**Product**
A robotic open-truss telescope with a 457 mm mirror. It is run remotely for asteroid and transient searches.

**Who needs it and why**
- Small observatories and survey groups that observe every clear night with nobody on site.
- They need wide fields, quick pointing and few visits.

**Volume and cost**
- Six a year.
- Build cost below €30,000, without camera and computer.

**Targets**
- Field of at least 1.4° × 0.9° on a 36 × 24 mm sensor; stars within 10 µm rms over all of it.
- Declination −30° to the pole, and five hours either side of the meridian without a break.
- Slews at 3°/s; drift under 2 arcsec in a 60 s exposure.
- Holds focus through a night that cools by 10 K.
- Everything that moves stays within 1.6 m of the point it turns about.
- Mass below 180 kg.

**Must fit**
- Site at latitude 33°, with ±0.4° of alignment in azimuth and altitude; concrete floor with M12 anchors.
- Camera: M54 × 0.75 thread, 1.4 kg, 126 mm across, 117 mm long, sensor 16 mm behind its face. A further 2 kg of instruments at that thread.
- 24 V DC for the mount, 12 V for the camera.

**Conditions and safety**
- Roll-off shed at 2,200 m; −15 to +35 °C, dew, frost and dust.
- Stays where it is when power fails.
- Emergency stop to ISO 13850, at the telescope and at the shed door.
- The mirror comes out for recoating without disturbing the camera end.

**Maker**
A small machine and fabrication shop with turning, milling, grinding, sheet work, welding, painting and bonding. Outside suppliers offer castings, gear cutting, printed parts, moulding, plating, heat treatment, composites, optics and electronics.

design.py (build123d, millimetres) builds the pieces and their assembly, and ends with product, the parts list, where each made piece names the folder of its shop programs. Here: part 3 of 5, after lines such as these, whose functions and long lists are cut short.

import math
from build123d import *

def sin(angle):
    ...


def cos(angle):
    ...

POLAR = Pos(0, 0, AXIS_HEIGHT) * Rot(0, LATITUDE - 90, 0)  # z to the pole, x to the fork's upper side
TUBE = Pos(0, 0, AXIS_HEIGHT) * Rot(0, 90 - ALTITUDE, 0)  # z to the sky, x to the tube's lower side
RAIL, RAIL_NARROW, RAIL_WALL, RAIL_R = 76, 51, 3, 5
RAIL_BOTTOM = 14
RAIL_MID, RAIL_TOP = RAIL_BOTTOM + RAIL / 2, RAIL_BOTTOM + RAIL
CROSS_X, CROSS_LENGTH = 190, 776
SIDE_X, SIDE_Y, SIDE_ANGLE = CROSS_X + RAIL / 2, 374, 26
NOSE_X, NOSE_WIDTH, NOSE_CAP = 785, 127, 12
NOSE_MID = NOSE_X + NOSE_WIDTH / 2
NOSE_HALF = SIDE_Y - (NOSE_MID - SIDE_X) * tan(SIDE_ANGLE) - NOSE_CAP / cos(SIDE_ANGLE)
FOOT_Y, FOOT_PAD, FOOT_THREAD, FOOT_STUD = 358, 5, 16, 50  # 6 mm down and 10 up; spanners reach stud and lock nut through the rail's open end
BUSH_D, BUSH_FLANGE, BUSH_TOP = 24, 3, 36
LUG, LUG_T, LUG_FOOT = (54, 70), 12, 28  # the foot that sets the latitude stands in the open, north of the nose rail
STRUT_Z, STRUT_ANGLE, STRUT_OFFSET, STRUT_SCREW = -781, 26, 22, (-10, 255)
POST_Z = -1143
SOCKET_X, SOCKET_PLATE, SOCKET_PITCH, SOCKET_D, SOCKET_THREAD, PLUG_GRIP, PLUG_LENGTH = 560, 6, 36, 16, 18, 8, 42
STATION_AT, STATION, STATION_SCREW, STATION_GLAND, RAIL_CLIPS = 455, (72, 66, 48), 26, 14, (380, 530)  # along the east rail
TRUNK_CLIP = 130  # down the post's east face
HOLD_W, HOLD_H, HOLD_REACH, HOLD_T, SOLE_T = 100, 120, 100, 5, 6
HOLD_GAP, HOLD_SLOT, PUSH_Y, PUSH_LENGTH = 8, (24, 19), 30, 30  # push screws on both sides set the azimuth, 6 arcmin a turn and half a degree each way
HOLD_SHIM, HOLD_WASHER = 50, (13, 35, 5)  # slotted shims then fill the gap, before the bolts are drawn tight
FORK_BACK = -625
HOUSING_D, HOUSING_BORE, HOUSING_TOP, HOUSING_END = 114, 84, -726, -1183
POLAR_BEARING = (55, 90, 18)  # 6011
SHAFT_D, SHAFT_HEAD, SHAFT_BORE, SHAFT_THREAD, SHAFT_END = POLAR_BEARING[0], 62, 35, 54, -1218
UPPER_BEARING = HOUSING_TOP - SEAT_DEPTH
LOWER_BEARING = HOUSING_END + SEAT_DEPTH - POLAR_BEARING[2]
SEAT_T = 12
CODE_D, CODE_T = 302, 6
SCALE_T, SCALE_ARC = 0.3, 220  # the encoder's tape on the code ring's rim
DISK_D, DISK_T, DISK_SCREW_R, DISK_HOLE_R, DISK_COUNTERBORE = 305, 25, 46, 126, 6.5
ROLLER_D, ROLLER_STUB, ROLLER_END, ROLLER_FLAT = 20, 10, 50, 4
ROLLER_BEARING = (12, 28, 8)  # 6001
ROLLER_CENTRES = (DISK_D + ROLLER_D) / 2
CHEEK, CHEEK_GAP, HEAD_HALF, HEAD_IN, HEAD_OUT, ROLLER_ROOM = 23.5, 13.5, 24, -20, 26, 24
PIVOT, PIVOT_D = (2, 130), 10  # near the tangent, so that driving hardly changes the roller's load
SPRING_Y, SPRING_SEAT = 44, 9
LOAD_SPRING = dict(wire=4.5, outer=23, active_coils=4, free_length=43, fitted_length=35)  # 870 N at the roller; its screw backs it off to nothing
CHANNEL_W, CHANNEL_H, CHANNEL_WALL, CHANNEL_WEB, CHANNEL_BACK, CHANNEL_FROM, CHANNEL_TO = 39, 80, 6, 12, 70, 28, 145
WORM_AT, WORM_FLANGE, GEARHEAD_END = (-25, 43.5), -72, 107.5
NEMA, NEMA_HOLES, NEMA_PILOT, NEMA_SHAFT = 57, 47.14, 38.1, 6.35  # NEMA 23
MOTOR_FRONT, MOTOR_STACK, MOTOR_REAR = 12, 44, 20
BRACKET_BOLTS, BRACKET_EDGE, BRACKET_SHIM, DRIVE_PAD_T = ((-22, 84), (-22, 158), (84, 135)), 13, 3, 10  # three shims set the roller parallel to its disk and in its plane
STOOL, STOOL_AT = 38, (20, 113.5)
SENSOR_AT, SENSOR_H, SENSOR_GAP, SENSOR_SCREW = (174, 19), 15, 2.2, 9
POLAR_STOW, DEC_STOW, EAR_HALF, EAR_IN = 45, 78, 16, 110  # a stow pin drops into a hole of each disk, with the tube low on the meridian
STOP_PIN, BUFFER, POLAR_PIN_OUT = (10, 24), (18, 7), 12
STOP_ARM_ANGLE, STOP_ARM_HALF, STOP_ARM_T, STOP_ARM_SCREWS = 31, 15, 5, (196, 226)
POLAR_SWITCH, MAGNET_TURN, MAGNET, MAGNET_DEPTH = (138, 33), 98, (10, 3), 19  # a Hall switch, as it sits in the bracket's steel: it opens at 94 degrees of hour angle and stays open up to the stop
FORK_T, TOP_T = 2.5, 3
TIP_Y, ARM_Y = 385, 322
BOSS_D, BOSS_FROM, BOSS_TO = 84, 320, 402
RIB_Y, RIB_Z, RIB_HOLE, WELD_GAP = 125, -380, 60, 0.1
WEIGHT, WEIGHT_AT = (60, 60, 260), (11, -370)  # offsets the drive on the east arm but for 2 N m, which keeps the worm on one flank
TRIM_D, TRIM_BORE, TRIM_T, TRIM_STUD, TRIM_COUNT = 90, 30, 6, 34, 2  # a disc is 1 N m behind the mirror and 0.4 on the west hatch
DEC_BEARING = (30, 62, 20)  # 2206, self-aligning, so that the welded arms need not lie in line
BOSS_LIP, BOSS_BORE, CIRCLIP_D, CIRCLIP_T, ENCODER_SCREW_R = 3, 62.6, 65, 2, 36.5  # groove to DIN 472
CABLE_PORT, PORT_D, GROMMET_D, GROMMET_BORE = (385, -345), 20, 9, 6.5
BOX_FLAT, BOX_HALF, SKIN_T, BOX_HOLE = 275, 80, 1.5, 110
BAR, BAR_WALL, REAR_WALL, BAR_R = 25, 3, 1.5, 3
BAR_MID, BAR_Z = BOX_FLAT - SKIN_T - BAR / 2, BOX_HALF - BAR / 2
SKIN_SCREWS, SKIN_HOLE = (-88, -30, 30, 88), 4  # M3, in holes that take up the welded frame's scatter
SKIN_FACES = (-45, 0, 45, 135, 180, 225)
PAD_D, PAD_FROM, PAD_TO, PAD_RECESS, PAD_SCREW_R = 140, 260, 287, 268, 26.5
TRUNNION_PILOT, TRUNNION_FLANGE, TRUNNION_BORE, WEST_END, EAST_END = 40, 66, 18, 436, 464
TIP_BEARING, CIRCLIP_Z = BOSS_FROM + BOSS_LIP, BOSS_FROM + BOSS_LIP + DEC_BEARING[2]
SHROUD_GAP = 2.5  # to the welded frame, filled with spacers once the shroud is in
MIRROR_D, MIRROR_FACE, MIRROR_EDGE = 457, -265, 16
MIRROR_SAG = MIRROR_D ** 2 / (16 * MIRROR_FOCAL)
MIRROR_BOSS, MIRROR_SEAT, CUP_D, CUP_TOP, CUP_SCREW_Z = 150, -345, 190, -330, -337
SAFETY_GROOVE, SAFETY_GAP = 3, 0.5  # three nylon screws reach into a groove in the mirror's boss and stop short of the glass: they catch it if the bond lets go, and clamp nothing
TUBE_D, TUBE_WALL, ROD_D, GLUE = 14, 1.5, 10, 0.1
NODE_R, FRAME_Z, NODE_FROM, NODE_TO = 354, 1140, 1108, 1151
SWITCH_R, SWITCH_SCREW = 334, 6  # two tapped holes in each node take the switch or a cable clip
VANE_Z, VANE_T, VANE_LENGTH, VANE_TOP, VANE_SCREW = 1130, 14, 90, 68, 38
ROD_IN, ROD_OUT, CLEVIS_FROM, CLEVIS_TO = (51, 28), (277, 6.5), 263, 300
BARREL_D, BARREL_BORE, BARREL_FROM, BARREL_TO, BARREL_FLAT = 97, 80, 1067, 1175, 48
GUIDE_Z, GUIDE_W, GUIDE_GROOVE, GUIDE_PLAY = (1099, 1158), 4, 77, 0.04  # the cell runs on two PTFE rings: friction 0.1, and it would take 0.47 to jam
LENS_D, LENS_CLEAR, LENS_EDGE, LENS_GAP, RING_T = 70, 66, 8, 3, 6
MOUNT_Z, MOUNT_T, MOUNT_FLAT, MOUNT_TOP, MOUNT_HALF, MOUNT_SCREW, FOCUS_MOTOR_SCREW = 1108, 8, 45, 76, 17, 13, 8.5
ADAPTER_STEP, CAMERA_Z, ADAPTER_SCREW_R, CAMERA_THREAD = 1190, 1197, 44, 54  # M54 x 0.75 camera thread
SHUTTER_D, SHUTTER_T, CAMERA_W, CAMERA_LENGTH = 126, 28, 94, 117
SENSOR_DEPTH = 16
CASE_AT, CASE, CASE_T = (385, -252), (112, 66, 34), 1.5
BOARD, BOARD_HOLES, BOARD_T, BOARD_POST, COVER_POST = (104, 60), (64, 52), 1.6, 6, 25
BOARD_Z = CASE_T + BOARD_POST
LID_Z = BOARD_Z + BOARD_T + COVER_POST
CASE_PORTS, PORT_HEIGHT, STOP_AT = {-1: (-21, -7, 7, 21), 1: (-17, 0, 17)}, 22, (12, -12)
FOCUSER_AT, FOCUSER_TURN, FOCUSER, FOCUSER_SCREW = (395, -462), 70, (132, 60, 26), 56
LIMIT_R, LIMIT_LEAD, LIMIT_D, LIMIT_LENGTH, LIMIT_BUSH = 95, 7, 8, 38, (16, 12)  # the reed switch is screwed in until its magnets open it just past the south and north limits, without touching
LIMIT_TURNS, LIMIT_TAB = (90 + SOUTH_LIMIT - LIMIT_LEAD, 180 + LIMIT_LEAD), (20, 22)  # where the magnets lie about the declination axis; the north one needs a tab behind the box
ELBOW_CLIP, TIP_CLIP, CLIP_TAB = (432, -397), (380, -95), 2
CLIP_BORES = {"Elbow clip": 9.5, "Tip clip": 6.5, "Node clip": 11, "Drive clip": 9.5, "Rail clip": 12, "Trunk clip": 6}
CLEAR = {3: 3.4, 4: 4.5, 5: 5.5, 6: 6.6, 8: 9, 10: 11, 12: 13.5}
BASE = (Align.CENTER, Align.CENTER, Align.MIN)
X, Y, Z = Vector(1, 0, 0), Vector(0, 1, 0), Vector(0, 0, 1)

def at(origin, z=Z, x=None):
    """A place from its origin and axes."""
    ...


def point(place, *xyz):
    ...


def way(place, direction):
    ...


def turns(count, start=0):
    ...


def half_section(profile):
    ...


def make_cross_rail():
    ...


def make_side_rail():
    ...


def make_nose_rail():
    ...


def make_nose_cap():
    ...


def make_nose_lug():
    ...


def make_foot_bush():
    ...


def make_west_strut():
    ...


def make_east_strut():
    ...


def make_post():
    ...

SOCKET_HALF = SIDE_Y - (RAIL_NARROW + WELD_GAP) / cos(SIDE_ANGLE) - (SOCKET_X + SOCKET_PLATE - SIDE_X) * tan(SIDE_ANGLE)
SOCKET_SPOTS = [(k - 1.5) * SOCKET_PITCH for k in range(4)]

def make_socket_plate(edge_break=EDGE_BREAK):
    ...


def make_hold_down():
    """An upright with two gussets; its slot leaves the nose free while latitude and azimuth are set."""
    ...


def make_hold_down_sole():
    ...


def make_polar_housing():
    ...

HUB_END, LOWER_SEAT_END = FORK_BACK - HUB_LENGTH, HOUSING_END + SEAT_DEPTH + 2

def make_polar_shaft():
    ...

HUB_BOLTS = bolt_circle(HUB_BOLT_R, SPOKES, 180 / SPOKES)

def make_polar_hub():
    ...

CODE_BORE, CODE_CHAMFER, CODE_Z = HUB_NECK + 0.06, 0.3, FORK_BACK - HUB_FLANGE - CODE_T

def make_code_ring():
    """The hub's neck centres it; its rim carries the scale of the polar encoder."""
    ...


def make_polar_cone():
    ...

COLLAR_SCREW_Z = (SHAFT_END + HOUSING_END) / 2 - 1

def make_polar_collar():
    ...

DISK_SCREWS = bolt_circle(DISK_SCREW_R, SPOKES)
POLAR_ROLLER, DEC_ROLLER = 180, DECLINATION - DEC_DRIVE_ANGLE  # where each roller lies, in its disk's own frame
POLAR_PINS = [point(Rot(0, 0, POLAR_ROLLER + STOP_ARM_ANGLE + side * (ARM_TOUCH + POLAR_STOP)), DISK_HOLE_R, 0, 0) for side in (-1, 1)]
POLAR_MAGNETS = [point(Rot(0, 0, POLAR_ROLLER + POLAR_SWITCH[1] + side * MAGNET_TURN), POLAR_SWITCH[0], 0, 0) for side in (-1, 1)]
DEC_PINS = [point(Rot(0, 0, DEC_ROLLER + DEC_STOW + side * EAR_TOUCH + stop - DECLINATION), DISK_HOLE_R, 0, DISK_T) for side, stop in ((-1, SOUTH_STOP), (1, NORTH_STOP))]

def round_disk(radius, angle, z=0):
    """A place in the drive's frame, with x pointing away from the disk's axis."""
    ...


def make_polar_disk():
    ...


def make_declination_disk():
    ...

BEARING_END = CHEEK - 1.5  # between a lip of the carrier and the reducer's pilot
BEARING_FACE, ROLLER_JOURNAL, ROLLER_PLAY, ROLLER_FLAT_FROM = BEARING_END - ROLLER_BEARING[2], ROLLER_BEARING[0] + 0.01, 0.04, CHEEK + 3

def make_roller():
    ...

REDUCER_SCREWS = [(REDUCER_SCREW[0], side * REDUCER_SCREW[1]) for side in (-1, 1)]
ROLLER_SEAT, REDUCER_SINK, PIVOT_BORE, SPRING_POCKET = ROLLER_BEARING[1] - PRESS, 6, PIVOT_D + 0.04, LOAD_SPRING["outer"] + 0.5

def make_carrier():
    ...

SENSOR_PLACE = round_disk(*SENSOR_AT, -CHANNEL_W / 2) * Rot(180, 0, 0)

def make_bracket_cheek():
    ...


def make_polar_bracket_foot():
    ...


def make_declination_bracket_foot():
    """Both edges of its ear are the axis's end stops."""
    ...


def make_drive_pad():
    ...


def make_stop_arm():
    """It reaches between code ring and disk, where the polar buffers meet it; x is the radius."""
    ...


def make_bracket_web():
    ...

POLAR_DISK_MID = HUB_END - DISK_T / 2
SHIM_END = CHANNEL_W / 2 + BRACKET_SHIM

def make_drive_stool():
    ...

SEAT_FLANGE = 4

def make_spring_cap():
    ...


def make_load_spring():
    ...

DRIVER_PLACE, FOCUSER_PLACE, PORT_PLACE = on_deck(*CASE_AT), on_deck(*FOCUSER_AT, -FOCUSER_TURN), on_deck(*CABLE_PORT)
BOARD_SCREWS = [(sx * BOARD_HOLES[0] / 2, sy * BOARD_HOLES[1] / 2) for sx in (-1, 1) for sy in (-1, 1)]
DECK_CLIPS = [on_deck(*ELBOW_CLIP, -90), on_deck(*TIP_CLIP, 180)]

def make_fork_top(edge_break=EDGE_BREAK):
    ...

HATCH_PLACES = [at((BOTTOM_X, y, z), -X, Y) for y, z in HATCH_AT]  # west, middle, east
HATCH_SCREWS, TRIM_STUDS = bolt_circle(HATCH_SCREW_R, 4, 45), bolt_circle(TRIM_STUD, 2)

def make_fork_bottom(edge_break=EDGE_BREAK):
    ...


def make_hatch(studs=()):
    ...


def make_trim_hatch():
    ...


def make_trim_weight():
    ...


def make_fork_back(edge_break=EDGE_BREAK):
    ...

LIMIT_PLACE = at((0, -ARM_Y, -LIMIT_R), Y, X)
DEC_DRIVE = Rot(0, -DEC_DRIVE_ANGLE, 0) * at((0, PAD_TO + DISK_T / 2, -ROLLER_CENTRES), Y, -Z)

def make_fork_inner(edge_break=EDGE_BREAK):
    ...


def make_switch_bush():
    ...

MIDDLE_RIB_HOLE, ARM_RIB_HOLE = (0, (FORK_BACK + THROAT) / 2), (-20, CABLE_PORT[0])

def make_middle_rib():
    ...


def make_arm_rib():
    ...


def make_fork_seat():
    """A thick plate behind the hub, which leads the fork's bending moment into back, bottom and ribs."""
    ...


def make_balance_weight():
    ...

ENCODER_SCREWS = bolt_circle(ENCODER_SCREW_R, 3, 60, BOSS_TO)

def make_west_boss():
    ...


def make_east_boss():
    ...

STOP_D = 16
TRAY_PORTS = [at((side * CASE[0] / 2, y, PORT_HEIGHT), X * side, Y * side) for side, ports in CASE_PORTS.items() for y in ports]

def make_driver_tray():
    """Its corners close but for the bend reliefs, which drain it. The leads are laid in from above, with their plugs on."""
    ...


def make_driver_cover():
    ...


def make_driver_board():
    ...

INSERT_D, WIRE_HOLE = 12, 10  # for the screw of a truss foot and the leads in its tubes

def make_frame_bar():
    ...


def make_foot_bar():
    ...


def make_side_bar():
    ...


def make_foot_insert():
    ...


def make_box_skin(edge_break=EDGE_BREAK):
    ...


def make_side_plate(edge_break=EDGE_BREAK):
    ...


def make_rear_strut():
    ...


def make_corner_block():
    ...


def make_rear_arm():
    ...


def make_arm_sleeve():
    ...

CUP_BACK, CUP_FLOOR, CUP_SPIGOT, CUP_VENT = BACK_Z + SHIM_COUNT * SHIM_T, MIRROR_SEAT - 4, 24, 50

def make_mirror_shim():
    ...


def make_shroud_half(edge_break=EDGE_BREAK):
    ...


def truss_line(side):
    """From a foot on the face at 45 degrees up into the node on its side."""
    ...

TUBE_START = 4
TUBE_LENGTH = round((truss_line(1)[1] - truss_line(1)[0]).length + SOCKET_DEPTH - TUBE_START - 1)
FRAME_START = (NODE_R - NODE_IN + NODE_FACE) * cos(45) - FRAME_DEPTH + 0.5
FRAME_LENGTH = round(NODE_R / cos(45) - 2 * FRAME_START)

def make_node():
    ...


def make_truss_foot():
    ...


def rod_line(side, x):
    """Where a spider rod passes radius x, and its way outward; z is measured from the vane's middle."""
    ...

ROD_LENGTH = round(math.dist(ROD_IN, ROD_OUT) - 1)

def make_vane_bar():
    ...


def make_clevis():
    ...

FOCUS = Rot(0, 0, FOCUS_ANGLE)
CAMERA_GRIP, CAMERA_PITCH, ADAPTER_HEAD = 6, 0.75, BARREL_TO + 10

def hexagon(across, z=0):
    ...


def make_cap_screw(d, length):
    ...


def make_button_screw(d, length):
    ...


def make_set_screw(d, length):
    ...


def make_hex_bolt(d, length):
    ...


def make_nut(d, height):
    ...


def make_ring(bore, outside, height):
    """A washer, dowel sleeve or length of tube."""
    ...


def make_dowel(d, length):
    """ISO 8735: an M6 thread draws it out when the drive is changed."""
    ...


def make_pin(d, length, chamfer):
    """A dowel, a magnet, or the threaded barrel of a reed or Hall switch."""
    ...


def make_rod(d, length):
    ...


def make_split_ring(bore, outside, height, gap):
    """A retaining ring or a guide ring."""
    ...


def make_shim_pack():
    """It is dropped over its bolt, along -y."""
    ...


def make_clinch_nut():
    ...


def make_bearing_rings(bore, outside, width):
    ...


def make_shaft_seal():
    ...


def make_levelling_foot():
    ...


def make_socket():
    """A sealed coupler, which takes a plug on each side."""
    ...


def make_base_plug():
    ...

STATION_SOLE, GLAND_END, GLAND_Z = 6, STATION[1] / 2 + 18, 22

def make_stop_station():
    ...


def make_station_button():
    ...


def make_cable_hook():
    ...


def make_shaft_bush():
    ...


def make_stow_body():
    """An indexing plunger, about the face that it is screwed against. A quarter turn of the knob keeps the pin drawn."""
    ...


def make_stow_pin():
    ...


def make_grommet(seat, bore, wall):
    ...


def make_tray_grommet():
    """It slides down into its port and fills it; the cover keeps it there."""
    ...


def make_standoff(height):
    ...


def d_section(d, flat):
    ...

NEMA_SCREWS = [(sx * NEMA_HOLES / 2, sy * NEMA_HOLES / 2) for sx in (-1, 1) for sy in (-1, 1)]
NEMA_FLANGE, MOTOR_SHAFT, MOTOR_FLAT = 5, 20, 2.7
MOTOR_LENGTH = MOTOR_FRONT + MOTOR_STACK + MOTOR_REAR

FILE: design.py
def stepper_section(z):
    with BuildSketch(Plane.XY.offset(z)) as sketch:
        Rectangle(NEMA, NEMA)
        with GridLocations(NEMA, NEMA, 2, 2):
            RectangleRounded(21, 21, 5, mode=Mode.SUBTRACT)
    return sketch.sketch


def make_stepper_stator():
    with BuildPart() as stator:
        extrude(stepper_section(-MOTOR_FRONT), amount=-MOTOR_STACK)
        Hole(17)
    return stator.part


def make_stepper_front():
    with BuildPart() as bell:
        with BuildSketch():
            RectangleRounded(NEMA, NEMA, 4)
            with Locations(*NEMA_SCREWS):
                Circle(2.5, mode=Mode.SUBTRACT)
        extrude(amount=-NEMA_FLANGE)
        extrude(stepper_section(0), amount=-MOTOR_FRONT)
        Cylinder(NEMA_PILOT / 2, 1.6, align=BASE)
        Hole(NEMA_SHAFT / 2 + 0.03)
    return bell.part


def make_stepper_rear():
    with BuildPart() as bell:
        extrude(stepper_section(MOTOR_REAR - MOTOR_LENGTH), amount=-MOTOR_REAR)
        with Locations((0, 0, -MOTOR_LENGTH - 3)):
            Cylinder(14, 3, align=BASE)
        with Locations((0, 0, MOTOR_REAR - MOTOR_LENGTH)):
            Hole(NEMA_SHAFT / 2 + 0.03, 12)
        with Locations((NEMA / 2, 0, MOTOR_REAR / 2 - MOTOR_LENGTH)):
            Box(10, 16, 8)  # keyed socket
    return bell.part


def make_stepper_rotor():
    back = -MOTOR_FRONT - MOTOR_STACK
    with BuildPart() as rotor:
        revolve(half_section([(0, back - 10), (NEMA_SHAFT, back - 10), (NEMA_SHAFT, back + 0.2), (33.4, back + 0.2), (33.4, -MOTOR_FRONT - 0.2), (NEMA_SHAFT, -MOTOR_FRONT - 0.2), (NEMA_SHAFT, 2), (0, 2)]), Axis.Z)
        extrude(d_section(NEMA_SHAFT, MOTOR_FLAT), amount=MOTOR_SHAFT)
    return rotor.part


WORM_MOTOR = at((WORM_AT[0], WORM_FLANGE, WORM_AT[1]), Y, X)
GEARHEAD_MOTOR = at((0, 0, GEARHEAD_END), -Z, X)
WORM_CASE, INPUT_D, WHEEL_D, OUTPUT_END = 40, 16, 33, 56


def motor_flange(place):
    """The reducer's NEMA 23 face."""
    with BuildPart() as flange:
        with BuildSketch(place):
            RectangleRounded(NEMA, NEMA, 4)
            with Locations(*NEMA_SCREWS):
                Circle(2, mode=Mode.SUBTRACT)
        extrude(amount=10)
        with Locations(place):
            Cylinder(NEMA_PILOT / 2 + 0.03, 4, mode=Mode.SUBTRACT)
    return flange.part


REDUCER_PILOT = [(22, BEARING_END), (ROLLER_SEAT - 0.05, BEARING_END, 0.4), (ROLLER_SEAT - 0.05, CHEEK), (22, CHEEK)]


def make_worm_case():
    with BuildPart() as case:
        with BuildSketch(Plane.XY.offset(CHEEK)):
            with Locations((-7, 0)):
                RectangleRounded(70, 56, 8)
        extrude(amount=WORM_CASE)
        with Locations(WORM_MOTOR * Pos(0, 0, 10)):
            Cylinder(17, 44, align=BASE)
        add(motor_flange(WORM_MOTOR))
        revolve(half_section(REDUCER_PILOT), Axis.Z)
        with Locations(WORM_MOTOR):
            Cylinder(INPUT_D / 2 + 0.05, 92.2, align=BASE, mode=Mode.SUBTRACT)
        revolve(half_section(worm_wheel_profile(0.1)), Axis.Z, mode=Mode.SUBTRACT)
        with Locations(*[at((x, y, CHEEK), -Z) for x, y in REDUCER_SCREWS]):
            Hole(2.5, 12)
    return case.part


def worm_wheel_profile(play=0.0):
    low, high, hub = WORM_AT[1] - 6 - play, WORM_AT[1] + 6 + play, 16 + play
    start, end = CHEEK + 3 - 30 * play, CHEEK + WORM_CASE - 3 + play
    return [(0, start), (hub, start), (hub, low), (WHEEL_D + play, low), (WHEEL_D + play, high), (hub, high), (hub, end), (0, end)]


def gearhead_output_profile(play=0.0):
    start = CHEEK + 3 - 30 * play
    return [(0, start), (20 + play, start), (20 + play, 40 - play), (44 + play, 40 - play), (44 + play, OUTPUT_END + play), (0, OUTPUT_END + play)]


def make_reducer_output(profile):
    with BuildPart() as output:
        revolve(half_section(profile), Axis.Z)
        extrude(d_section(ROLLER_STUB, ROLLER_FLAT + 0.03), amount=ROLLER_END + 1, mode=Mode.SUBTRACT)
    return output.part


def make_reducer_input(length):
    with BuildPart() as shaft:
        with Locations((0, 0, 3)):
            Cylinder(INPUT_D / 2, length - 3, align=BASE)
        extrude(d_section(NEMA_SHAFT, MOTOR_FLAT), amount=MOTOR_SHAFT + 1, mode=Mode.SUBTRACT)
    return shaft.part


def make_gearhead_case():
    with BuildPart() as case:
        revolve(half_section([(0, CHEEK), (56, CHEEK, 1), (56, 62), (54, 62), (54, 64), (56, 64), (56, GEARHEAD_END - 10), (0, GEARHEAD_END - 10)]), Axis.Z)
        add(motor_flange(GEARHEAD_MOTOR))
        revolve(half_section(REDUCER_PILOT), Axis.Z)
        Hole(INPUT_D / 2 + 0.05)
        revolve(half_section(gearhead_output_profile(0.1)), Axis.Z, mode=Mode.SUBTRACT)
        with Locations(*[at((x, y, CHEEK), -Z) for x, y in REDUCER_SCREWS]):
            Hole(2.5, 12)
    return case.part


ENCODER_END, TETHER_T, TETHER_END = EAST_END - 12, 0.4, BOSS_TO + 6


def make_encoder_tether():
    """Three spring legs keep the encoder from turning, and let it follow the floating trunnion."""
    with BuildPart() as tether:
        revolve(half_section([(63, BOSS_TO), (82, BOSS_TO), (82, BOSS_TO + TETHER_T), (63 + 2 * TETHER_T, BOSS_TO + TETHER_T), (63 + 2 * TETHER_T, TETHER_END), (42, TETHER_END),
                              (42, TETHER_END - TETHER_T), (63, TETHER_END - TETHER_T)]), Axis.Z)
        with BuildSketch(Plane.XY.offset(BOSS_TO)):
            Circle(27)
            with PolarLocations(ENCODER_SCREW_R, 3, 60):
                Rectangle(26, 12)
                Circle(CLEAR[4] / 2, mode=Mode.SUBTRACT)
        extrude(amount=TETHER_END - BOSS_TO, mode=Mode.INTERSECT)
    return tether.part


def make_encoder_body():
    with BuildPart() as body:
        revolve(half_section([(40.1, TETHER_END), (50, TETHER_END), (50, TETHER_END + 3), (62, TETHER_END + 3), (62, ENCODER_END, 2), (40.1, ENCODER_END), (40.1, 432), (54, 432), (54, 426), (40.1, 426)]), Axis.Z)
    return body.part


def make_encoder_hub():
    with BuildPart() as hub:
        revolve(half_section([(DEC_BEARING[0], BOSS_TO + 2), (40, BOSS_TO + 2), (40, 426.2), (53, 426.2), (53, 431.8), (40, 431.8), (40, EAST_END - 1, 0.5), (DEC_BEARING[0], EAST_END - 1)]), Axis.Z)
        with Locations(at((20, 0, EAST_END - 6), X)):
            Hole(2, 6)
    return hub.part


def make_scale_tape():
    with BuildPart() as tape:
        revolve(half_section([(CODE_D, CODE_CHAMFER), (CODE_D + 2 * SCALE_T, CODE_CHAMFER), (CODE_D + 2 * SCALE_T, CODE_T - CODE_CHAMFER), (CODE_D, CODE_T - CODE_CHAMFER)]), Axis.Z, SCALE_ARC)
    return tape.part


SENSOR_FACE, SENSOR_BACK = CODE_D / 2 + SCALE_T + SENSOR_GAP - SENSOR_AT[0], 6


def make_read_head():
    """It looks squarely at the tape, along -x; its slots set the gap."""
    with BuildPart() as head:
        with BuildSketch():
            with Locations(((SENSOR_FACE + SENSOR_BACK) / 2, 0)):
                RectangleRounded(SENSOR_BACK - SENSOR_FACE, 2 * SENSOR_SCREW + 8, 2)
            with GridLocations(1, 2 * SENSOR_SCREW, 1, 2):
                SlotCenterToCenter(3, CLEAR[3], mode=Mode.SUBTRACT)
        extrude(amount=SENSOR_H)
        with Locations((SENSOR_FACE, 0, CODE_Z + CODE_T / 2 - POLAR_DISK_MID - CHANNEL_W / 2)):
            Box(1, 10, CODE_T, mode=Mode.SUBTRACT)  # window
    return head.part


def make_guard_switch():
    with BuildPart() as switch:
        with BuildSketch():
            RectangleRounded(22, 12, 2)
            with GridLocations(2 * SWITCH_SCREW, 1, 2, 1):
                Circle(CLEAR[3] / 2, mode=Mode.SUBTRACT)
        extrude(amount=10)
        with Locations((0, 0, 10)):
            Cylinder(2.5, 9, align=BASE)  # plunger
    return switch.part


def clip_eye(bore):
    return bore / 2 + 5, bore / 2 + 1


def make_clip(bore):
    """A P-clip about its screw; the leads pass along x."""
    with BuildPart() as clip:
        with BuildSketch(Plane.YZ):
            with Locations((-4.5, 0)):
                Rectangle(clip_eye(bore)[0] + 4.5, CLIP_TAB, align=(Align.MIN, Align.MIN))
            with Locations(clip_eye(bore)):
                Circle(bore / 2 + 1)
                Circle(bore / 2, mode=Mode.SUBTRACT)
        extrude(amount=4.5, both=True)
        Hole(CLEAR[3] / 2)
    return clip.part


TILT_SWITCH_T = 20


def make_tilt_switch():
    with BuildPart() as switch:
        with BuildSketch():
            with Locations((0, -4)):
                RectangleRounded(52, 62, 4)
            Circle(CLEAR[3] / 2, mode=Mode.SUBTRACT)
        extrude(amount=TILT_SWITCH_T)
        chamfer(switch.faces().sort_by(Axis.Z)[-1].outer_wire().edges(), 2)
    return switch.part


FINDER_SOLE = 7


def make_finder():
    """A reflex sight: y along the tube, z away from the box."""
    with BuildPart() as finder:
        with BuildSketch(Plane.YZ):
            Polygon((-120, 0), (90, 0), (90, 52), (-62, 52), (-62, 108), (-70, 108), (-120, 58), align=None)
        extrude(amount=24, both=True)
        with BuildSketch(Plane.XZ):
            with Locations((0, 80)):
                RectangleRounded(38, 40, 4)
        extrude(amount=130, mode=Mode.SUBTRACT)
        with Locations((0, -BAR_Z, 108), (0, BAR_Z, 108)):
            CounterBoreHole(SKIN_HOLE / 2, 4.5, 108 - FINDER_SOLE)
        with Locations(*[at((x, -120, z), -Y) for x, z in ((-13, 14), (13, 14), (0, 38))]):
            Cylinder(5, 8, align=BASE)  # aiming knobs
    return finder.part


def make_stop_button():
    with BuildPart() as button:
        revolve(half_section([(0, -15), (STOP_D - 2, -15), (STOP_D - 2, -8), (STOP_D, -8), (STOP_D, 0), (19, 0), (19, 2), (12, 2), (12, 5), (20, 5), (20, 10, 2), (0, 10)]), Axis.Z)
    return button.part


def make_button_nut():
    with BuildPart() as nut:
        extrude(hexagon(19), amount=3)
        Hole(STOP_D / 2)
    return nut.part


FOCUSER_SOLE = 6


def make_focus_controller():
    with BuildPart() as unit:
        with BuildSketch():
            RectangleRounded(*FOCUSER[:2], 5)
        extrude(amount=FOCUSER[2])
        chamfer(unit.edges().group_by(Axis.Z)[-1], 2)
        with Locations(*[(x, 0, FOCUSER[2]) for x in (-FOCUSER_SCREW, FOCUSER_SCREW)]):
            CounterBoreHole(CLEAR[3] / 2, 4, FOCUSER[2] - FOCUSER_SOLE)
        with BuildSketch(Plane.XY.offset(FOCUSER[2])):
            with Locations((-16, 0), (20, 0)):
                RectangleRounded(30, 42, 2)  # display and key pad
            with Locations((-40, 0)):
                Circle(3)
        extrude(amount=-1, mode=Mode.SUBTRACT)
        with Locations(*[(side * (FOCUSER[0] / 2 + 4), y, 13) for side in (-1, 1) for y in (-14, 14)]):
            Box(12, 18, 12)  # plugs
    return unit.part


def make_mirror():
    r, boss, floor, edge = MIRROR_D / 2, MIRROR_BOSS / 2, MIRROR_BOSS / 2 - SAFETY_GROOVE, MIRROR_FACE - MIRROR_EDGE
    with BuildPart() as mirror:
        with BuildSketch(Plane.XZ):
            with BuildLine():
                Polyline((0, MIRROR_FACE - MIRROR_SAG), (0, MIRROR_SEAT), (boss - 1.5, MIRROR_SEAT), (boss, MIRROR_SEAT + 1.5), (boss, CUP_SCREW_Z - 3.2), (floor, CUP_SCREW_Z - 3.2), (floor, CUP_SCREW_Z + 3.2),
                         (boss, CUP_SCREW_Z + 3.2), (boss, CUP_TOP + 4), (r, edge), (r, MIRROR_FACE))
                TangentArc((0, MIRROR_FACE - MIRROR_SAG), (r, MIRROR_FACE), tangent=(1, 0))  # the hyperbola lies within 0.01 of this arc
            make_face()
        revolve(axis=Axis.Z)
    return mirror.part


def make_lens(radii):
    clear, r = LENS_CLEAR / 2 - 1.5, LENS_D / 2
    front, back = (radius * (math.sqrt(1 - (clear / radius) ** 2) - 1) for radius in radii)
    with BuildPart() as lens:
        with BuildSketch(Plane.XZ):
            with BuildLine():
                TangentArc((0, front), (clear, 0), tangent=(1, 0))
                Polyline((clear, 0), (r - 0.6, 0), (r, 0.6), (r, LENS_EDGE - 0.6), (r - 0.6, LENS_EDGE), (clear, LENS_EDGE))
                TangentArc((0, LENS_EDGE + back), (clear, LENS_EDGE), tangent=(1, 0))
                Line((0, front), (0, LENS_EDGE + back))
            make_face()
        revolve(axis=Axis.Z)
    return lens.part


FOCUS_MOTOR_LENGTH, FOCUS_SCREW_LENGTH = 40, 46


def make_focus_motor():
    with BuildPart() as motor:
        revolve(half_section([(5.1, 0), (25, 0, 0.5), (25, 16), (24, 16), (24, 17), (25, 17), (25, FOCUS_MOTOR_LENGTH, 1), (0, FOCUS_MOTOR_LENGTH), (0, 30.2), (16.4, 30.2), (16.4, 17.8), (5.1, 17.8)]), Axis.Z)
        with Locations(*[at((0, y, 0), -Z) for y in (-FOCUS_MOTOR_SCREW, FOCUS_MOTOR_SCREW)]):
            Hole(1.5, 6)
    return motor.part


def make_focus_screw():
    with BuildPart() as screw:
        revolve(half_section([(0, -FOCUS_SCREW_LENGTH), (5, -FOCUS_SCREW_LENGTH, 0.5), (5, 18), (16, 18), (16, 30), (0, 30)]), Axis.Z)
    return screw.part


CAMERA_PLUGS = ((-22, -32), (20, -32))


def make_camera():
    with BuildPart() as camera:
        revolve(half_section([(0, 0), (SHUTTER_D, 0, 2), (SHUTTER_D, SHUTTER_T, 2), (0, SHUTTER_T)]), Axis.Z)
        with BuildSketch(Plane.XY.offset(SHUTTER_T)):
            RectangleRounded(CAMERA_W, CAMERA_W, 9)
        extrude(amount=CAMERA_LENGTH - SHUTTER_T)
        chamfer(camera.edges().group_by(Axis.Z)[-1], 2)
        with Locations(Rot(180, 0, 0)):
            CounterBoreHole(24, CAMERA_THREAD / 2, CAMERA_GRIP + 2, depth=SENSOR_DEPTH)
        with Locations(*[at((side * CAMERA_W / 2, y, CAMERA_LENGTH - 34), X * side, Y) for side in (-1, 1) for y in range(-20, 33, 5)]):
            Box(3, 40, 10, mode=Mode.SUBTRACT)  # heat sink
        with Locations(*[(x, y, CAMERA_LENGTH) for x, y in CAMERA_PLUGS]):
            Cylinder(6.5, 20, align=BASE)
        on_vent_faces = [at((side * CAMERA_W / 2, y, SHUTTER_T + 20), X * side) for side in (-1, 1) for y in (-25, 25)]
        on_shutter = [turn * at((SHUTTER_D / 2, 0, SHUTTER_T - 8), X) for turn in turns(4)]
        with Locations(*[Pos(x, y, CAMERA_LENGTH) for x in (-38, 38) for y in (-38, 38)], *on_vent_faces, *on_shutter):
            Hole(2.5, 2)  # sunk screw heads
    return camera.part


def make_dome_nut():
    with BuildPart() as nut:
        extrude(hexagon(8), amount=4)
        revolve(half_section([(0, 4), (7.5, 4), (7.5, 10, 2.2), (0, 10)]), Axis.Z)
        with Locations(Rot(180, 0, 0)):
            Hole(2.5, 6)
    return nut.part


# ================================================================ places
SIDES = (-1, 1)  # west, east
FLIP = Rot(180, 0, 0)
ARMS = [POLAR * at((0, 0, 0), Y * side, X) for side in SIDES]
PADS = [TUBE * at((0, 0, 0), Y * side, X) for side in SIDES]
DRIVES = [POLAR * at((-ROLLER_CENTRES, 0, POLAR_DISK_MID), -Z, -X), POLAR * DEC_DRIVE]
MOTORS = [DRIVES[0] * WORM_MOTOR, DRIVES[1] * GEARHEAD_MOTOR]
DISKS = [POLAR * Pos(0, 0, HUB_END) * FLIP, PADS[1] * Pos(0, 0, PAD_TO)]
SIDE_RAILS = [at((SIDE_X, side * (SIDE_Y - RAIL_NARROW / 2 / cos(SIDE_ANGLE)), RAIL_MID), (cos(SIDE_ANGLE), -side * sin(SIDE_ANGLE), 0), (sin(SIDE_ANGLE), side * cos(SIDE_ANGLE), 0)) for side in SIDES]
NOSE_CAPS = [at((NOSE_MID, side * NOSE_HALF, RAIL_MID), way(rail, X), way(rail, Z)) for side, rail in zip(SIDES, SIDE_RAILS)]
HOLD_DOWNS = [at(point(cap, 0, 0, NOSE_CAP + HOLD_GAP) - Z * RAIL_MID, Z, way(cap, Z)) for cap in NOSE_CAPS]
HOLD_FACE = NOSE_CAP + HOLD_GAP + HOLD_T
FEET = [Pos(CROSS_X, -FOOT_Y, 0), Pos(CROSS_X, FOOT_Y, 0), Pos(NOSE_X - LUG_FOOT, 0, 0)]
STRUTS = [POLAR * at((0, 0, STRUT_Z), (-cos(STRUT_ANGLE), side * sin(STRUT_ANGLE), 0), (sin(STRUT_ANGLE), side * cos(STRUT_ANGLE), 0)) * Pos(STRUT_OFFSET, 0, 0) for side in SIDES]
STRUT_VENTS = [strut * at((STRUT_SCREW[0], side * RAIL / 2, STRUT_SCREW[1]), Y * side, X) for side, strut in zip(SIDES, STRUTS)]
POST = POLAR * at((0, 0, POST_Z), -X, -Y)
SOCKET_PLACE, STATION_PLACE = at((SOCKET_X + SOCKET_PLATE, 0, RAIL_MID), -X, Y), SIDE_RAILS[1] * at((0, RAIL / 2, STATION_AT), Y, -Z)
BASE_PLUGS = [SOCKET_PLACE * at((x, 0, SOCKET_PLATE - SOCKET_THREAD + PLUG_GRIP), -Z) for x in SOCKET_SPOTS]
STOWS = [place * round_disk(DISK_HOLE_R, stow, CHANNEL_W / 2) for place, stow in zip(DRIVES, (POLAR_STOW, DEC_STOW))]
STOP_TIPS = [DISKS[0] * Pos(p - Z * POLAR_PIN_OUT) for p in POLAR_PINS] + [DISKS[1] * at(p + Z * BUFFER[1], -Z) for p in DEC_PINS]
STOP_ARM, READ_HEAD = DRIVES[0] * round_disk(0, STOP_ARM_ANGLE, -CHANNEL_W / 2) * FLIP, DRIVES[0] * SENSOR_PLACE
POLAR_LIMIT = DRIVES[0] * round_disk(*POLAR_SWITCH, DISK_T / 2 + 2 + LIMIT_LENGTH) * FLIP
HATCHES = [POLAR * place for place in HATCH_PLACES]
TRIMS = [HATCHES[0] * FLIP, TUBE * Pos(0, 0, CUP_BACK) * FLIP]
RIB_PLACES = [POLAR * at((0, side * RIB_Y, 0), -Y, X) for side in SIDES] + [POLAR * at((0, 0, RIB_Z), Z * side, X) for side in SIDES]
RIB_GROMMETS = [place * Pos(*centre, FORK_T / 2) for place, centre in zip(RIB_PLACES, [MIDDLE_RIB_HOLE] * 2 + [ARM_RIB_HOLE] * 2)]
SHROUD_SCREWS = [(a, 0, z) for z in (-BAR_Z, BAR_Z) for a in SKIN_FACES]
DIAGONALS = [TUBE * turn for turn in turns(4, 45)]
CORNERS = [TUBE * turn for turn in turns(4)]  # lower, east, upper, west
DRIVER, FOCUS_UNIT, HEAD = POLAR * DRIVER_PLACE, POLAR * FOCUSER_PLACE, TUBE * FOCUS

FRAME_BARS = [(a, -BAR_Z) for a in SKIN_FACES] + [(0, BAR_Z), (180, BAR_Z)]
SIDE_BARS = [(a, z) for z in (-BAR_Z, BAR_Z) for a in (-90, 90)]
FOOT_SCREWS = [(a, y, BAR_Z) for a in (45, 135, 225, -45) for y in SKIN_SCREWS[1:3]]
FINDER_SCREWS, TILT_SCREW = [(135, SKIN_SCREWS[3], z) for z in (-BAR_Z, BAR_Z)], (225, SKIN_SCREWS[1], -BAR_Z)
PLAIN_SCREWS = [spot for a in SKIN_FACES for y in SKIN_SCREWS for z in (-BAR_Z, BAR_Z) if (spot := (a, y, z)) not in (*FOOT_SCREWS, *FINDER_SCREWS, TILT_SCREW)]
TRUSS_TUBES = [corner * at(truss_line(side)[0], truss_line(side)[2]) * Pos(0, 0, TUBE_START) for corner in CORNERS for side in SIDES]
FRAME_TUBES = [corner * at((NODE_R, 0, FRAME_Z), (-1, 1, 0)) * Pos(0, 0, FRAME_START) for corner in CORNERS]
RODS = [corner * Pos(0, 0, VANE_Z) * at(*rod_line(side, ROD_IN[0])) for corner in CORNERS for side in SIDES]
LIMIT, TRUSS_SWITCH = POLAR * LIMIT_PLACE, CORNERS[2] * at((SWITCH_R, 0, NODE_TO), Z, Y)
CLIPS = dict(zip(CLIP_BORES, [*[POLAR * clip for clip in DECK_CLIPS], CORNERS[0] * at((SWITCH_R, -SWITCH_SCREW, NODE_TO), Z, -X),
                              *[SIDE_RAILS[1] * at((0, RAIL / 2, z), Y, -X) for z in RAIL_CLIPS], POST * at((-RAIL / 2, 0, TRUNK_CLIP), -X, Y)]))
SPRING_TOP = SPRING_SEAT + LOAD_SPRING["fitted_length"]


def on_box(angle, y, z, rise=0):
    """A place on one of the box's eight faces: z out of it, y along the tube."""
    return TUBE * Rot(0, 0, angle) * at((BOX_FLAT + rise, y, z), X, Y)


def bar_place(angle, z):
    return TUBE * Rot(0, 0, angle) * at((BAR_MID, 0, z), Y, X)


if __name__ == "__main__":
    side_rail, nose_cap, foot_bush, levelling_foot, socket = make_side_rail(), make_nose_cap(), make_foot_bush(), make_levelling_foot(), make_socket()
    hold_down, sole, seal, roller, carrier = make_hold_down(), make_hold_down_sole(), make_shaft_seal(), make_roller(), make_carrier()
    cheek, web, load_spring, spring_cap, middle_rib, arm_rib = make_bracket_cheek(), make_bracket_web(), make_load_spring(), make_spring_cap(), make_middle_rib(), make_arm_rib()
    stator, motor_front, motor_rear, rotor = make_stepper_stator(), make_stepper_front(), make_stepper_rear(), make_stepper_rotor()
    polar_inner, polar_outer = make_bearing_rings(*POLAR_BEARING)
    dec_inner, dec_outer = make_bearing_rings(*DEC_BEARING)
    roller_inner, roller_outer = make_bearing_rings(*ROLLER_BEARING)
    frame_bar, foot_bar, side_bar, skin, side_plate = make_frame_bar(), make_foot_bar(), make_side_bar(), make_box_skin(), make_side_plate()
    rear_strut, corner_block, rear_arm, arm_sleeve, shroud_half = make_rear_strut(), make_corner_block(), make_rear_arm(), make_arm_sleeve(), make_shroud_half()
    foot_insert, node, truss_foot, vane_bar, clevis = make_foot_insert(), make_node(), make_truss_foot(), make_vane_bar(), make_clevis()
    truss_tube, frame_tube, rod = (make_ring(d - 2 * TUBE_WALL, d, length) for d, length in ((TUBE_D, TUBE_LENGTH), (TUBE_D, FRAME_LENGTH), (ROD_D, ROD_LENGTH)))
    wire_bush, grommet, board_post, cover_post = make_ring(7, WIRE_HOLE - GLUE, BAR), make_tray_grommet(), make_standoff(BOARD_POST), make_standoff(COVER_POST)
    washer_6, washer_12, nut_6, thin_nut, pivot_pin = make_ring(6.4, 12, 1.6), make_ring(13, 24, 2.5), make_nut(6, 5.2), make_nut(10, 5), make_dowel(PIVOT_D, 40)
    cap = {size: make_cap_screw(*size) for size in ((3, 10), (3, 12), (3, 16), (3, 20), (3, 25), (3, 35), (4, 8), (4, 12), (4, 25), (5, 50), (6, 10), (6, 16), (6, 30), (6, 40), (8, 40))}
    button = {size: make_button_screw(*size) for size in ((3, 6), (3, 8), (3, 10), (5, 8))}
    bolt = {size: make_hex_bolt(*size) for size in ((6, PUSH_LENGTH), (6, 60), (6, 80), (8, 25), (10, 50), (12, 35))}
    grub = {size: make_set_screw(*size) for size in ((4, 5), (6, 10), (6, 20), (10, 30))}
    foot_nut, hold_washer, base_plug, drive_pad, washer_8 = make_nut(FOOT_THREAD, 8), make_ring(*HOLD_WASHER), make_base_plug(), make_drive_pad(), make_ring(8.4, 16, 1.6)
    bracket_shim, stow_body, stow_pin, stop_pin, buffer = make_ring(8.5, 22, BRACKET_SHIM), make_stow_body(), make_stow_pin(), make_pin(*STOP_PIN, 1), make_ring(0.95 * STOP_PIN[0], *BUFFER)
    magnet, switch_barrel, switch_nut, shaft_bush, rib_grommet = make_pin(*MAGNET, 0.2), make_pin(LIMIT_D, LIMIT_LENGTH, 0.2), make_nut(LIMIT_D, 4), make_shaft_bush(), make_grommet(RIB_HOLE, RIB_HOLE - 6, FORK_T)
    hatch, trim_weight, trim_stud, mirror_shim, clinch_nut = make_hatch(), make_trim_weight(), make_rod(6, 60), make_mirror_shim(), make_clinch_nut()
    circlip, guide_ring = make_split_ring(55, CIRCLIP_D, CIRCLIP_T, 8), make_split_ring(GUIDE_GROOVE, BARREL_BORE - GUIDE_PLAY, GUIDE_W - 0.1, 2)
    shroud_spacer, shim_pack = make_ring(3.2, 9, SHROUD_GAP), make_shim_pack()

    assembly = Compound(children=[
        at((CROSS_X, 0, RAIL_MID), Y, X) * make_cross_rail(),  # Cross rail-1
        *[place * side_rail for place in SIDE_RAILS],  # Side rail
        at((NOSE_MID, 0, RAIL_MID), Y, X) * make_nose_rail(),  # Nose rail-1
        *[place * nose_cap for place in NOSE_CAPS],  # Nose cap
        FEET[2] * Pos(0, 0, RAIL_BOTTOM) * make_nose_lug(),  # Nose lug-1
        *[place * foot_bush for place in FEET],  # Foot bush
        *[place * levelling_foot for place in FEET],  # Levelling foot
        *[place * Pos(0, 0, BUSH_TOP) * foot_nut for place in FEET],  # Foot nut
        *[place * Pos(0, 0, SOLE_T) * hold_down for place in HOLD_DOWNS],  # Hold-down
        *[place * sole for place in HOLD_DOWNS],  # Hold-down sole
        *[place * Pos(0, 0, HOLD_FACE) * hold_washer for place in NOSE_CAPS],  # Hold-down washer
        *[place * Pos(0, 0, HOLD_FACE + HOLD_WASHER[2]) * bolt[12, 35] for place in NOSE_CAPS],  # Hold-down bolt
        *[at(point(place, 0, 0, NOSE_CAP), way(place, Z), Z.cross(way(place, Z))) * shim_pack for place in NOSE_CAPS],  # Hold-down shim
        *[place * Pos(side * PUSH_Y, 0, NOSE_CAP + PUSH_LENGTH) * bolt[6, PUSH_LENGTH] for place in NOSE_CAPS for side in SIDES],  # Azimuth screw
        *[place * Pos(side * PUSH_Y, 0, HOLD_FACE) * nut_6 for place in NOSE_CAPS for side in SIDES],  # Azimuth nut
        SOCKET_PLACE * make_socket_plate(),  # Socket plate-1
        *[SOCKET_PLACE * Pos(x, 0, SOCKET_PLATE) * socket for x in SOCKET_SPOTS],  # Socket
        *[place * base_plug for place in BASE_PLUGS],  # Base plug
        STATION_PLACE * make_stop_station(),  # Stop station-1
        STATION_PLACE * Pos(0, 0, STATION[2]) * make_station_button(),  # Station button-1
        *[STATION_PLACE * Pos(side * STATION_SCREW, 0, STATION_SOLE) * cap[3, 10] for side in SIDES],  # Station screw
        SOCKET_PLACE * Pos(SOCKET_HALF - 25, 0, SOCKET_PLATE) * make_ring(5.3, 10, 1),  # Earth washer-1
        SOCKET_PLACE * Pos(SOCKET_HALF - 25, 0, SOCKET_PLATE + 1) * button[5, 8],  # Earth screw-1
        STRUTS[0] * make_west_strut(),  # West strut-1
        STRUTS[1] * make_east_strut(),  # East strut-1
        STRUT_VENTS[1] * make_cable_hook(),  # Cable hook-1
        *[place * Pos(0, 0, rise) * button[5, 8] for place, rise in zip(STRUT_VENTS, (0, CLIP_TAB))],  # Strut screw
        POST * make_post(),  # Post-1
        POLAR * make_polar_housing(),  # Polar housing-1
        DRIVES[0] * Pos(*STOOL_AT, SHIM_END + DRIVE_PAD_T) * Rot(0, 0, STRUT_ANGLE) * make_drive_stool(),  # Drive stool-1

        *[POLAR * Pos(0, 0, z) * polar_outer for z in (UPPER_BEARING, LOWER_BEARING)],  # Polar bearing outer
        *[POLAR * Pos(0, 0, z) * polar_inner for z in (UPPER_BEARING, LOWER_BEARING)],  # Polar bearing inner
        *[POLAR * place * seal for place in (Pos(0, 0, HOUSING_TOP) * FLIP, Pos(0, 0, HOUSING_END))],  # Shaft seal
        POLAR * make_polar_shaft(),  # Polar shaft-1
        *[POLAR * place * shaft_bush for place in (Pos(0, 0, FORK_BACK + SEAT_T), Pos(0, 0, SHAFT_END) * FLIP)],  # Shaft bush
        POLAR * make_polar_hub(),  # Polar hub-1
        POLAR * Pos(0, 0, CODE_Z) * make_code_ring(),  # Code ring-1
        POLAR * Pos(0, 0, CODE_Z) * Rot(0, 0, POLAR_ROLLER - SENSOR_AT[1] - SCALE_ARC / 2) * make_scale_tape(),  # Scale tape-1
        *[POLAR * at(p + Z * CODE_Z, -Z) * washer_12 for p in HUB_BOLTS],  # Hub washer
        *[POLAR * at(p + Z * (CODE_Z - 2.5), -Z) * bolt[12, 35] for p in HUB_BOLTS],  # Hub bolt
        POLAR * make_polar_cone(),  # Polar cone-1
        POLAR * make_polar_collar(),  # Polar collar-1
        POLAR * at((-SHAFT_THREAD / 2 - 10, 0, COLLAR_SCREW_Z), -X) * grub[6, 10],  # Collar screw-1
        DISKS[0] * make_polar_disk(),  # Polar disk-1
        DISKS[1] * make_declination_disk(),  # Declination disk-1
        *[place * Pos(p + Z * (DISK_T - DISK_COUNTERBORE)) * cap[6, 30] for place in DISKS for p in DISK_SCREWS],  # Disk screw
        *[place * stop_pin for place in STOP_TIPS],  # Stop pin
        *[place * buffer for place in STOP_TIPS],  # Stop buffer
        *[DISKS[0] * Pos(p + Z * (MAGNET_DEPTH - MAGNET[1])) * magnet for p in POLAR_MAGNETS],  # Polar magnet

        *[place * Pos(0, 0, SHIM_END + wall) * drive_pad for place, wall in zip(DRIVES, (0, FORK_T))],  # Drive pad
        *[place * Pos(x, y, CHANNEL_W / 2) * bracket_shim for place in DRIVES for x, y in BRACKET_BOLTS],  # Bracket shim
        DRIVES[0] * Pos(0, 0, CHEEK_GAP) * make_polar_bracket_foot(),  # Polar bracket foot-1
        DRIVES[1] * Pos(0, 0, CHEEK_GAP) * make_declination_bracket_foot(),  # Declination bracket foot-1
        *[place * at((x, y, CHEEK_GAP), -Z) * washer_8 for place in DRIVES for x, y in BRACKET_BOLTS],  # Bracket washer
        *[place * at((x, y, CHEEK_GAP - 1.6), -Z) * bolt[8, 25] for place in DRIVES for x, y in BRACKET_BOLTS],  # Bracket bolt
        *[place * stow_body for place in STOWS],  # Stow body
        *[place * stow_pin for place in STOWS],  # Stow pin
        *[place * Pos(0, 0, -CHANNEL_W / 2) * cheek for place in DRIVES],  # Bracket cheek
        *[place * at((CHANNEL_BACK - CHANNEL_WEB / 2, 0, 0), Y, -Z) * web for place in DRIVES],  # Bracket web
        *[place * carrier for place in DRIVES],  # Carrier
        *[place * Pos(*PIVOT, CHANNEL_W / 2 - 40) * pivot_pin for place in DRIVES],  # Pivot pin
        *[place * roller for place in DRIVES],  # Roller
        *[place * Pos(0, 0, z) * roller_outer for place in DRIVES for z in (-BEARING_END, BEARING_FACE)],  # Roller bearing outer
        *[place * Pos(0, 0, z) * roller_inner for place in DRIVES for z in (-BEARING_END, BEARING_FACE)],  # Roller bearing inner
        *[place * at((SPRING_SEAT, SPRING_Y, 0), X) * load_spring for place in DRIVES],  # Load spring
        *[place * at((SPRING_TOP, SPRING_Y, 0), X) * spring_cap for place in DRIVES],  # Spring cap
        *[place * at((SPRING_TOP + SEAT_FLANGE + 30, SPRING_Y, 0), X) * grub[10, 30] for place in DRIVES],  # Load screw
        *[place * at((CHANNEL_BACK, SPRING_Y, 0), X) * thin_nut for place in DRIVES],  # Load nut
        DRIVES[0] * make_worm_case(),  # Worm reducer case-1
        MOTORS[0] * make_reducer_input(92),  # Worm reducer input-1
        DRIVES[0] * make_reducer_output(worm_wheel_profile()),  # Worm reducer output-1
        DRIVES[1] * make_gearhead_case(),  # Gearhead case-1
        MOTORS[1] * make_reducer_input(GEARHEAD_END - OUTPUT_END - 0.5),  # Gearhead input-1
        DRIVES[1] * make_reducer_output(gearhead_output_profile()),  # Gearhead output-1
        *[place * at((x, y, REDUCER_SINK - CHEEK), -Z) * cap[5, 50] for place in DRIVES for x, y in REDUCER_SCREWS],  # Reducer screw
        *[place * stator for place in MOTORS],  # Stepper stator
        *[place * motor_front for place in MOTORS],  # Stepper front
        *[place * motor_rear for place in MOTORS],  # Stepper rear
        *[place * rotor for place in MOTORS],  # Stepper rotor
        *[place * at((x, y, -NEMA_FLANGE), -Z) * cap[4, 12] for place in MOTORS for x, y in NEMA_SCREWS],  # Motor screw
        READ_HEAD * make_read_head(),  # Read head-1
        *[READ_HEAD * Pos(0, side * SENSOR_SCREW, SENSOR_H) * cap[3, 20] for side in SIDES],  # Sensor screw
        STOP_ARM * make_stop_arm(),  # Stop arm-1
        *[STOP_ARM * Pos(r, 0, STOP_ARM_T) * cap[6, 10] for r in STOP_ARM_SCREWS],  # Stop arm screw

        POLAR * make_fork_bottom(),  # Fork bottom-1
        POLAR * make_fork_back(),  # Fork back-1
        POLAR * make_fork_inner(),  # Fork inner-1
        POLAR * make_fork_top(),  # Fork top-1
        *[place * middle_rib for place in RIB_PLACES[:2]],  # Middle rib
        *[place * arm_rib for place in RIB_PLACES[2:]],  # Arm rib
        *[place * rib_grommet for place in RIB_GROMMETS],  # Rib grommet
        HATCHES[0] * make_trim_hatch(),  # Trim hatch-1
        *[place * hatch for place in HATCHES[1:]],  # Hatch
        *[place * Pos(p + Z * FORK_T) * button[3, 6] for place in HATCHES for p in HATCH_SCREWS],  # Hatch screw
        *[HATCHES[0] * Pos(p + Z * FORK_T) * bolt[6, 60] for p in TRIM_STUDS],  # Trim bolt
        *[TUBE * Pos(p + Z * CUP_FLOOR) * trim_stud for p in TRIM_STUDS],  # Trim stud
        *[place * Pos(0, 0, k * TRIM_T) * trim_weight for place in TRIMS for k in range(TRIM_COUNT)],  # Trim weight
        *[place * Pos(p + Z * TRIM_COUNT * TRIM_T) * nut_6 for place in TRIMS for p in TRIM_STUDS],  # Trim nut
        POLAR * Pos(0, 0, FORK_BACK + FORK_T) * make_fork_seat(),  # Fork seat-1
        POLAR * Pos(WEIGHT_AT[0], -ARM_Y - FORK_T - WEIGHT[1] / 2, WEIGHT_AT[1]) * make_balance_weight(),  # Balance weight-1
        ARMS[0] * make_west_boss(),  # West boss-1
        ARMS[1] * make_east_boss(),  # East boss-1
        *[place * Pos(0, 0, TIP_BEARING) * dec_outer for place in ARMS],  # Tip bearing outer
        *[place * Pos(0, 0, TIP_BEARING) * dec_inner for place in ARMS],  # Tip bearing inner
        *[place * Pos(0, 0, CIRCLIP_Z) * circlip for place in ARMS],  # Tip circlip
        ARMS[1] * make_encoder_tether(),  # Encoder tether-1
        ARMS[1] * make_encoder_body(),  # Encoder body-1
        PADS[1] * make_encoder_hub(),  # Encoder hub-1
        PADS[1] * at((DEC_BEARING[0] / 2 + 5, 0, EAST_END - 6), X) * grub[4, 5],  # Encoder set screw-1
        *[ARMS[1] * Pos(p + Z * TETHER_T) * cap[4, 8] for p in ENCODER_SCREWS],  # Encoder screw
        LIMIT * make_switch_bush(),  # Switch bush-1
        LIMIT * switch_barrel,  # Limit switch-1
        POLAR_LIMIT * switch_barrel,  # Hall switch-1
        *[place * switch_nut for place in (LIMIT * Pos(0, 0, LIMIT_BUSH[1]), DRIVES[0] * round_disk(*POLAR_SWITCH, CHANNEL_W / 2))],  # Limit nut
        *[TUBE * Rot(0, turn, 0) * at((0, -BOX_FLAT, LIMIT_R), -Y) * magnet for turn in LIMIT_TURNS],  # Limit magnet
        TRUSS_SWITCH * make_guard_switch(),  # Guard switch-1
        *[TRUSS_SWITCH * Pos(side * SWITCH_SCREW, 0, 10) * cap[3, 16] for side in SIDES],  # Switch screw
        CLIPS["Elbow clip"] * make_clip(CLIP_BORES["Elbow clip"]),  # Elbow clip-1
        CLIPS["Tip clip"] * make_clip(CLIP_BORES["Tip clip"]),  # Tip clip-1
        CLIPS["Node clip"] * make_clip(CLIP_BORES["Node clip"]),  # Node clip-1
        CLIPS["Drive clip"] * make_clip(CLIP_BORES["Drive clip"]),  # Drive clip-1
        CLIPS["Rail clip"] * make_clip(CLIP_BORES["Rail clip"]),  # Rail clip-1
        CLIPS["Trunk clip"] * make_clip(CLIP_BORES["Trunk clip"]),  # Trunk clip-1
        *[place * Pos(0, 0, CLIP_TAB) * button[3, 6] for place in CLIPS.values()],  # Clip screw
        POLAR * PORT_PLACE * make_grommet(PORT_D, 15, TOP_T),  # Deck grommet-1
        DRIVER * make_driver_tray(),  # Driver tray-1
        *[DRIVER * place * grommet for place in TRAY_PORTS],  # Tray grommet
        *[DRIVER * Pos(x, y, CASE_T) * board_post for x, y in BOARD_SCREWS],  # Board post
        DRIVER * Pos(0, 0, BOARD_Z) * make_driver_board(),  # Driver board-1
        *[DRIVER * Pos(x, y, BOARD_Z + BOARD_T) * cover_post for x, y in BOARD_SCREWS],  # Cover post
        DRIVER * Pos(0, 0, LID_Z) * make_driver_cover(),  # Driver cover-1
        *[DRIVER * Pos(x, y, LID_Z + CASE_T) * button[3, 6] for x, y in BOARD_SCREWS],  # Cover screw
        DRIVER * Pos(*STOP_AT, LID_Z + CASE_T) * make_stop_button(),  # Stop button-1
        DRIVER * Pos(*STOP_AT, LID_Z - 3) * make_button_nut(),  # Stop button nut-1
        FOCUS_UNIT * make_focus_controller(),  # Focus controller-1
        *[FOCUS_UNIT * Pos(side * FOCUSER_SCREW, 0, FOCUSER_SOLE) * cap[3, 10] for side in SIDES],  # Controller screw

        *[bar_place(*spot) * frame_bar for spot in FRAME_BARS],  # Frame bar
        *[bar_place(45 + 90 * k, BAR_Z) * foot_bar for k in range(4)],  # Foot bar
        *[place * Pos(BAR_MID, 0, BOX_HALF - BAR) * foot_insert for place in DIAGONALS],  # Foot insert
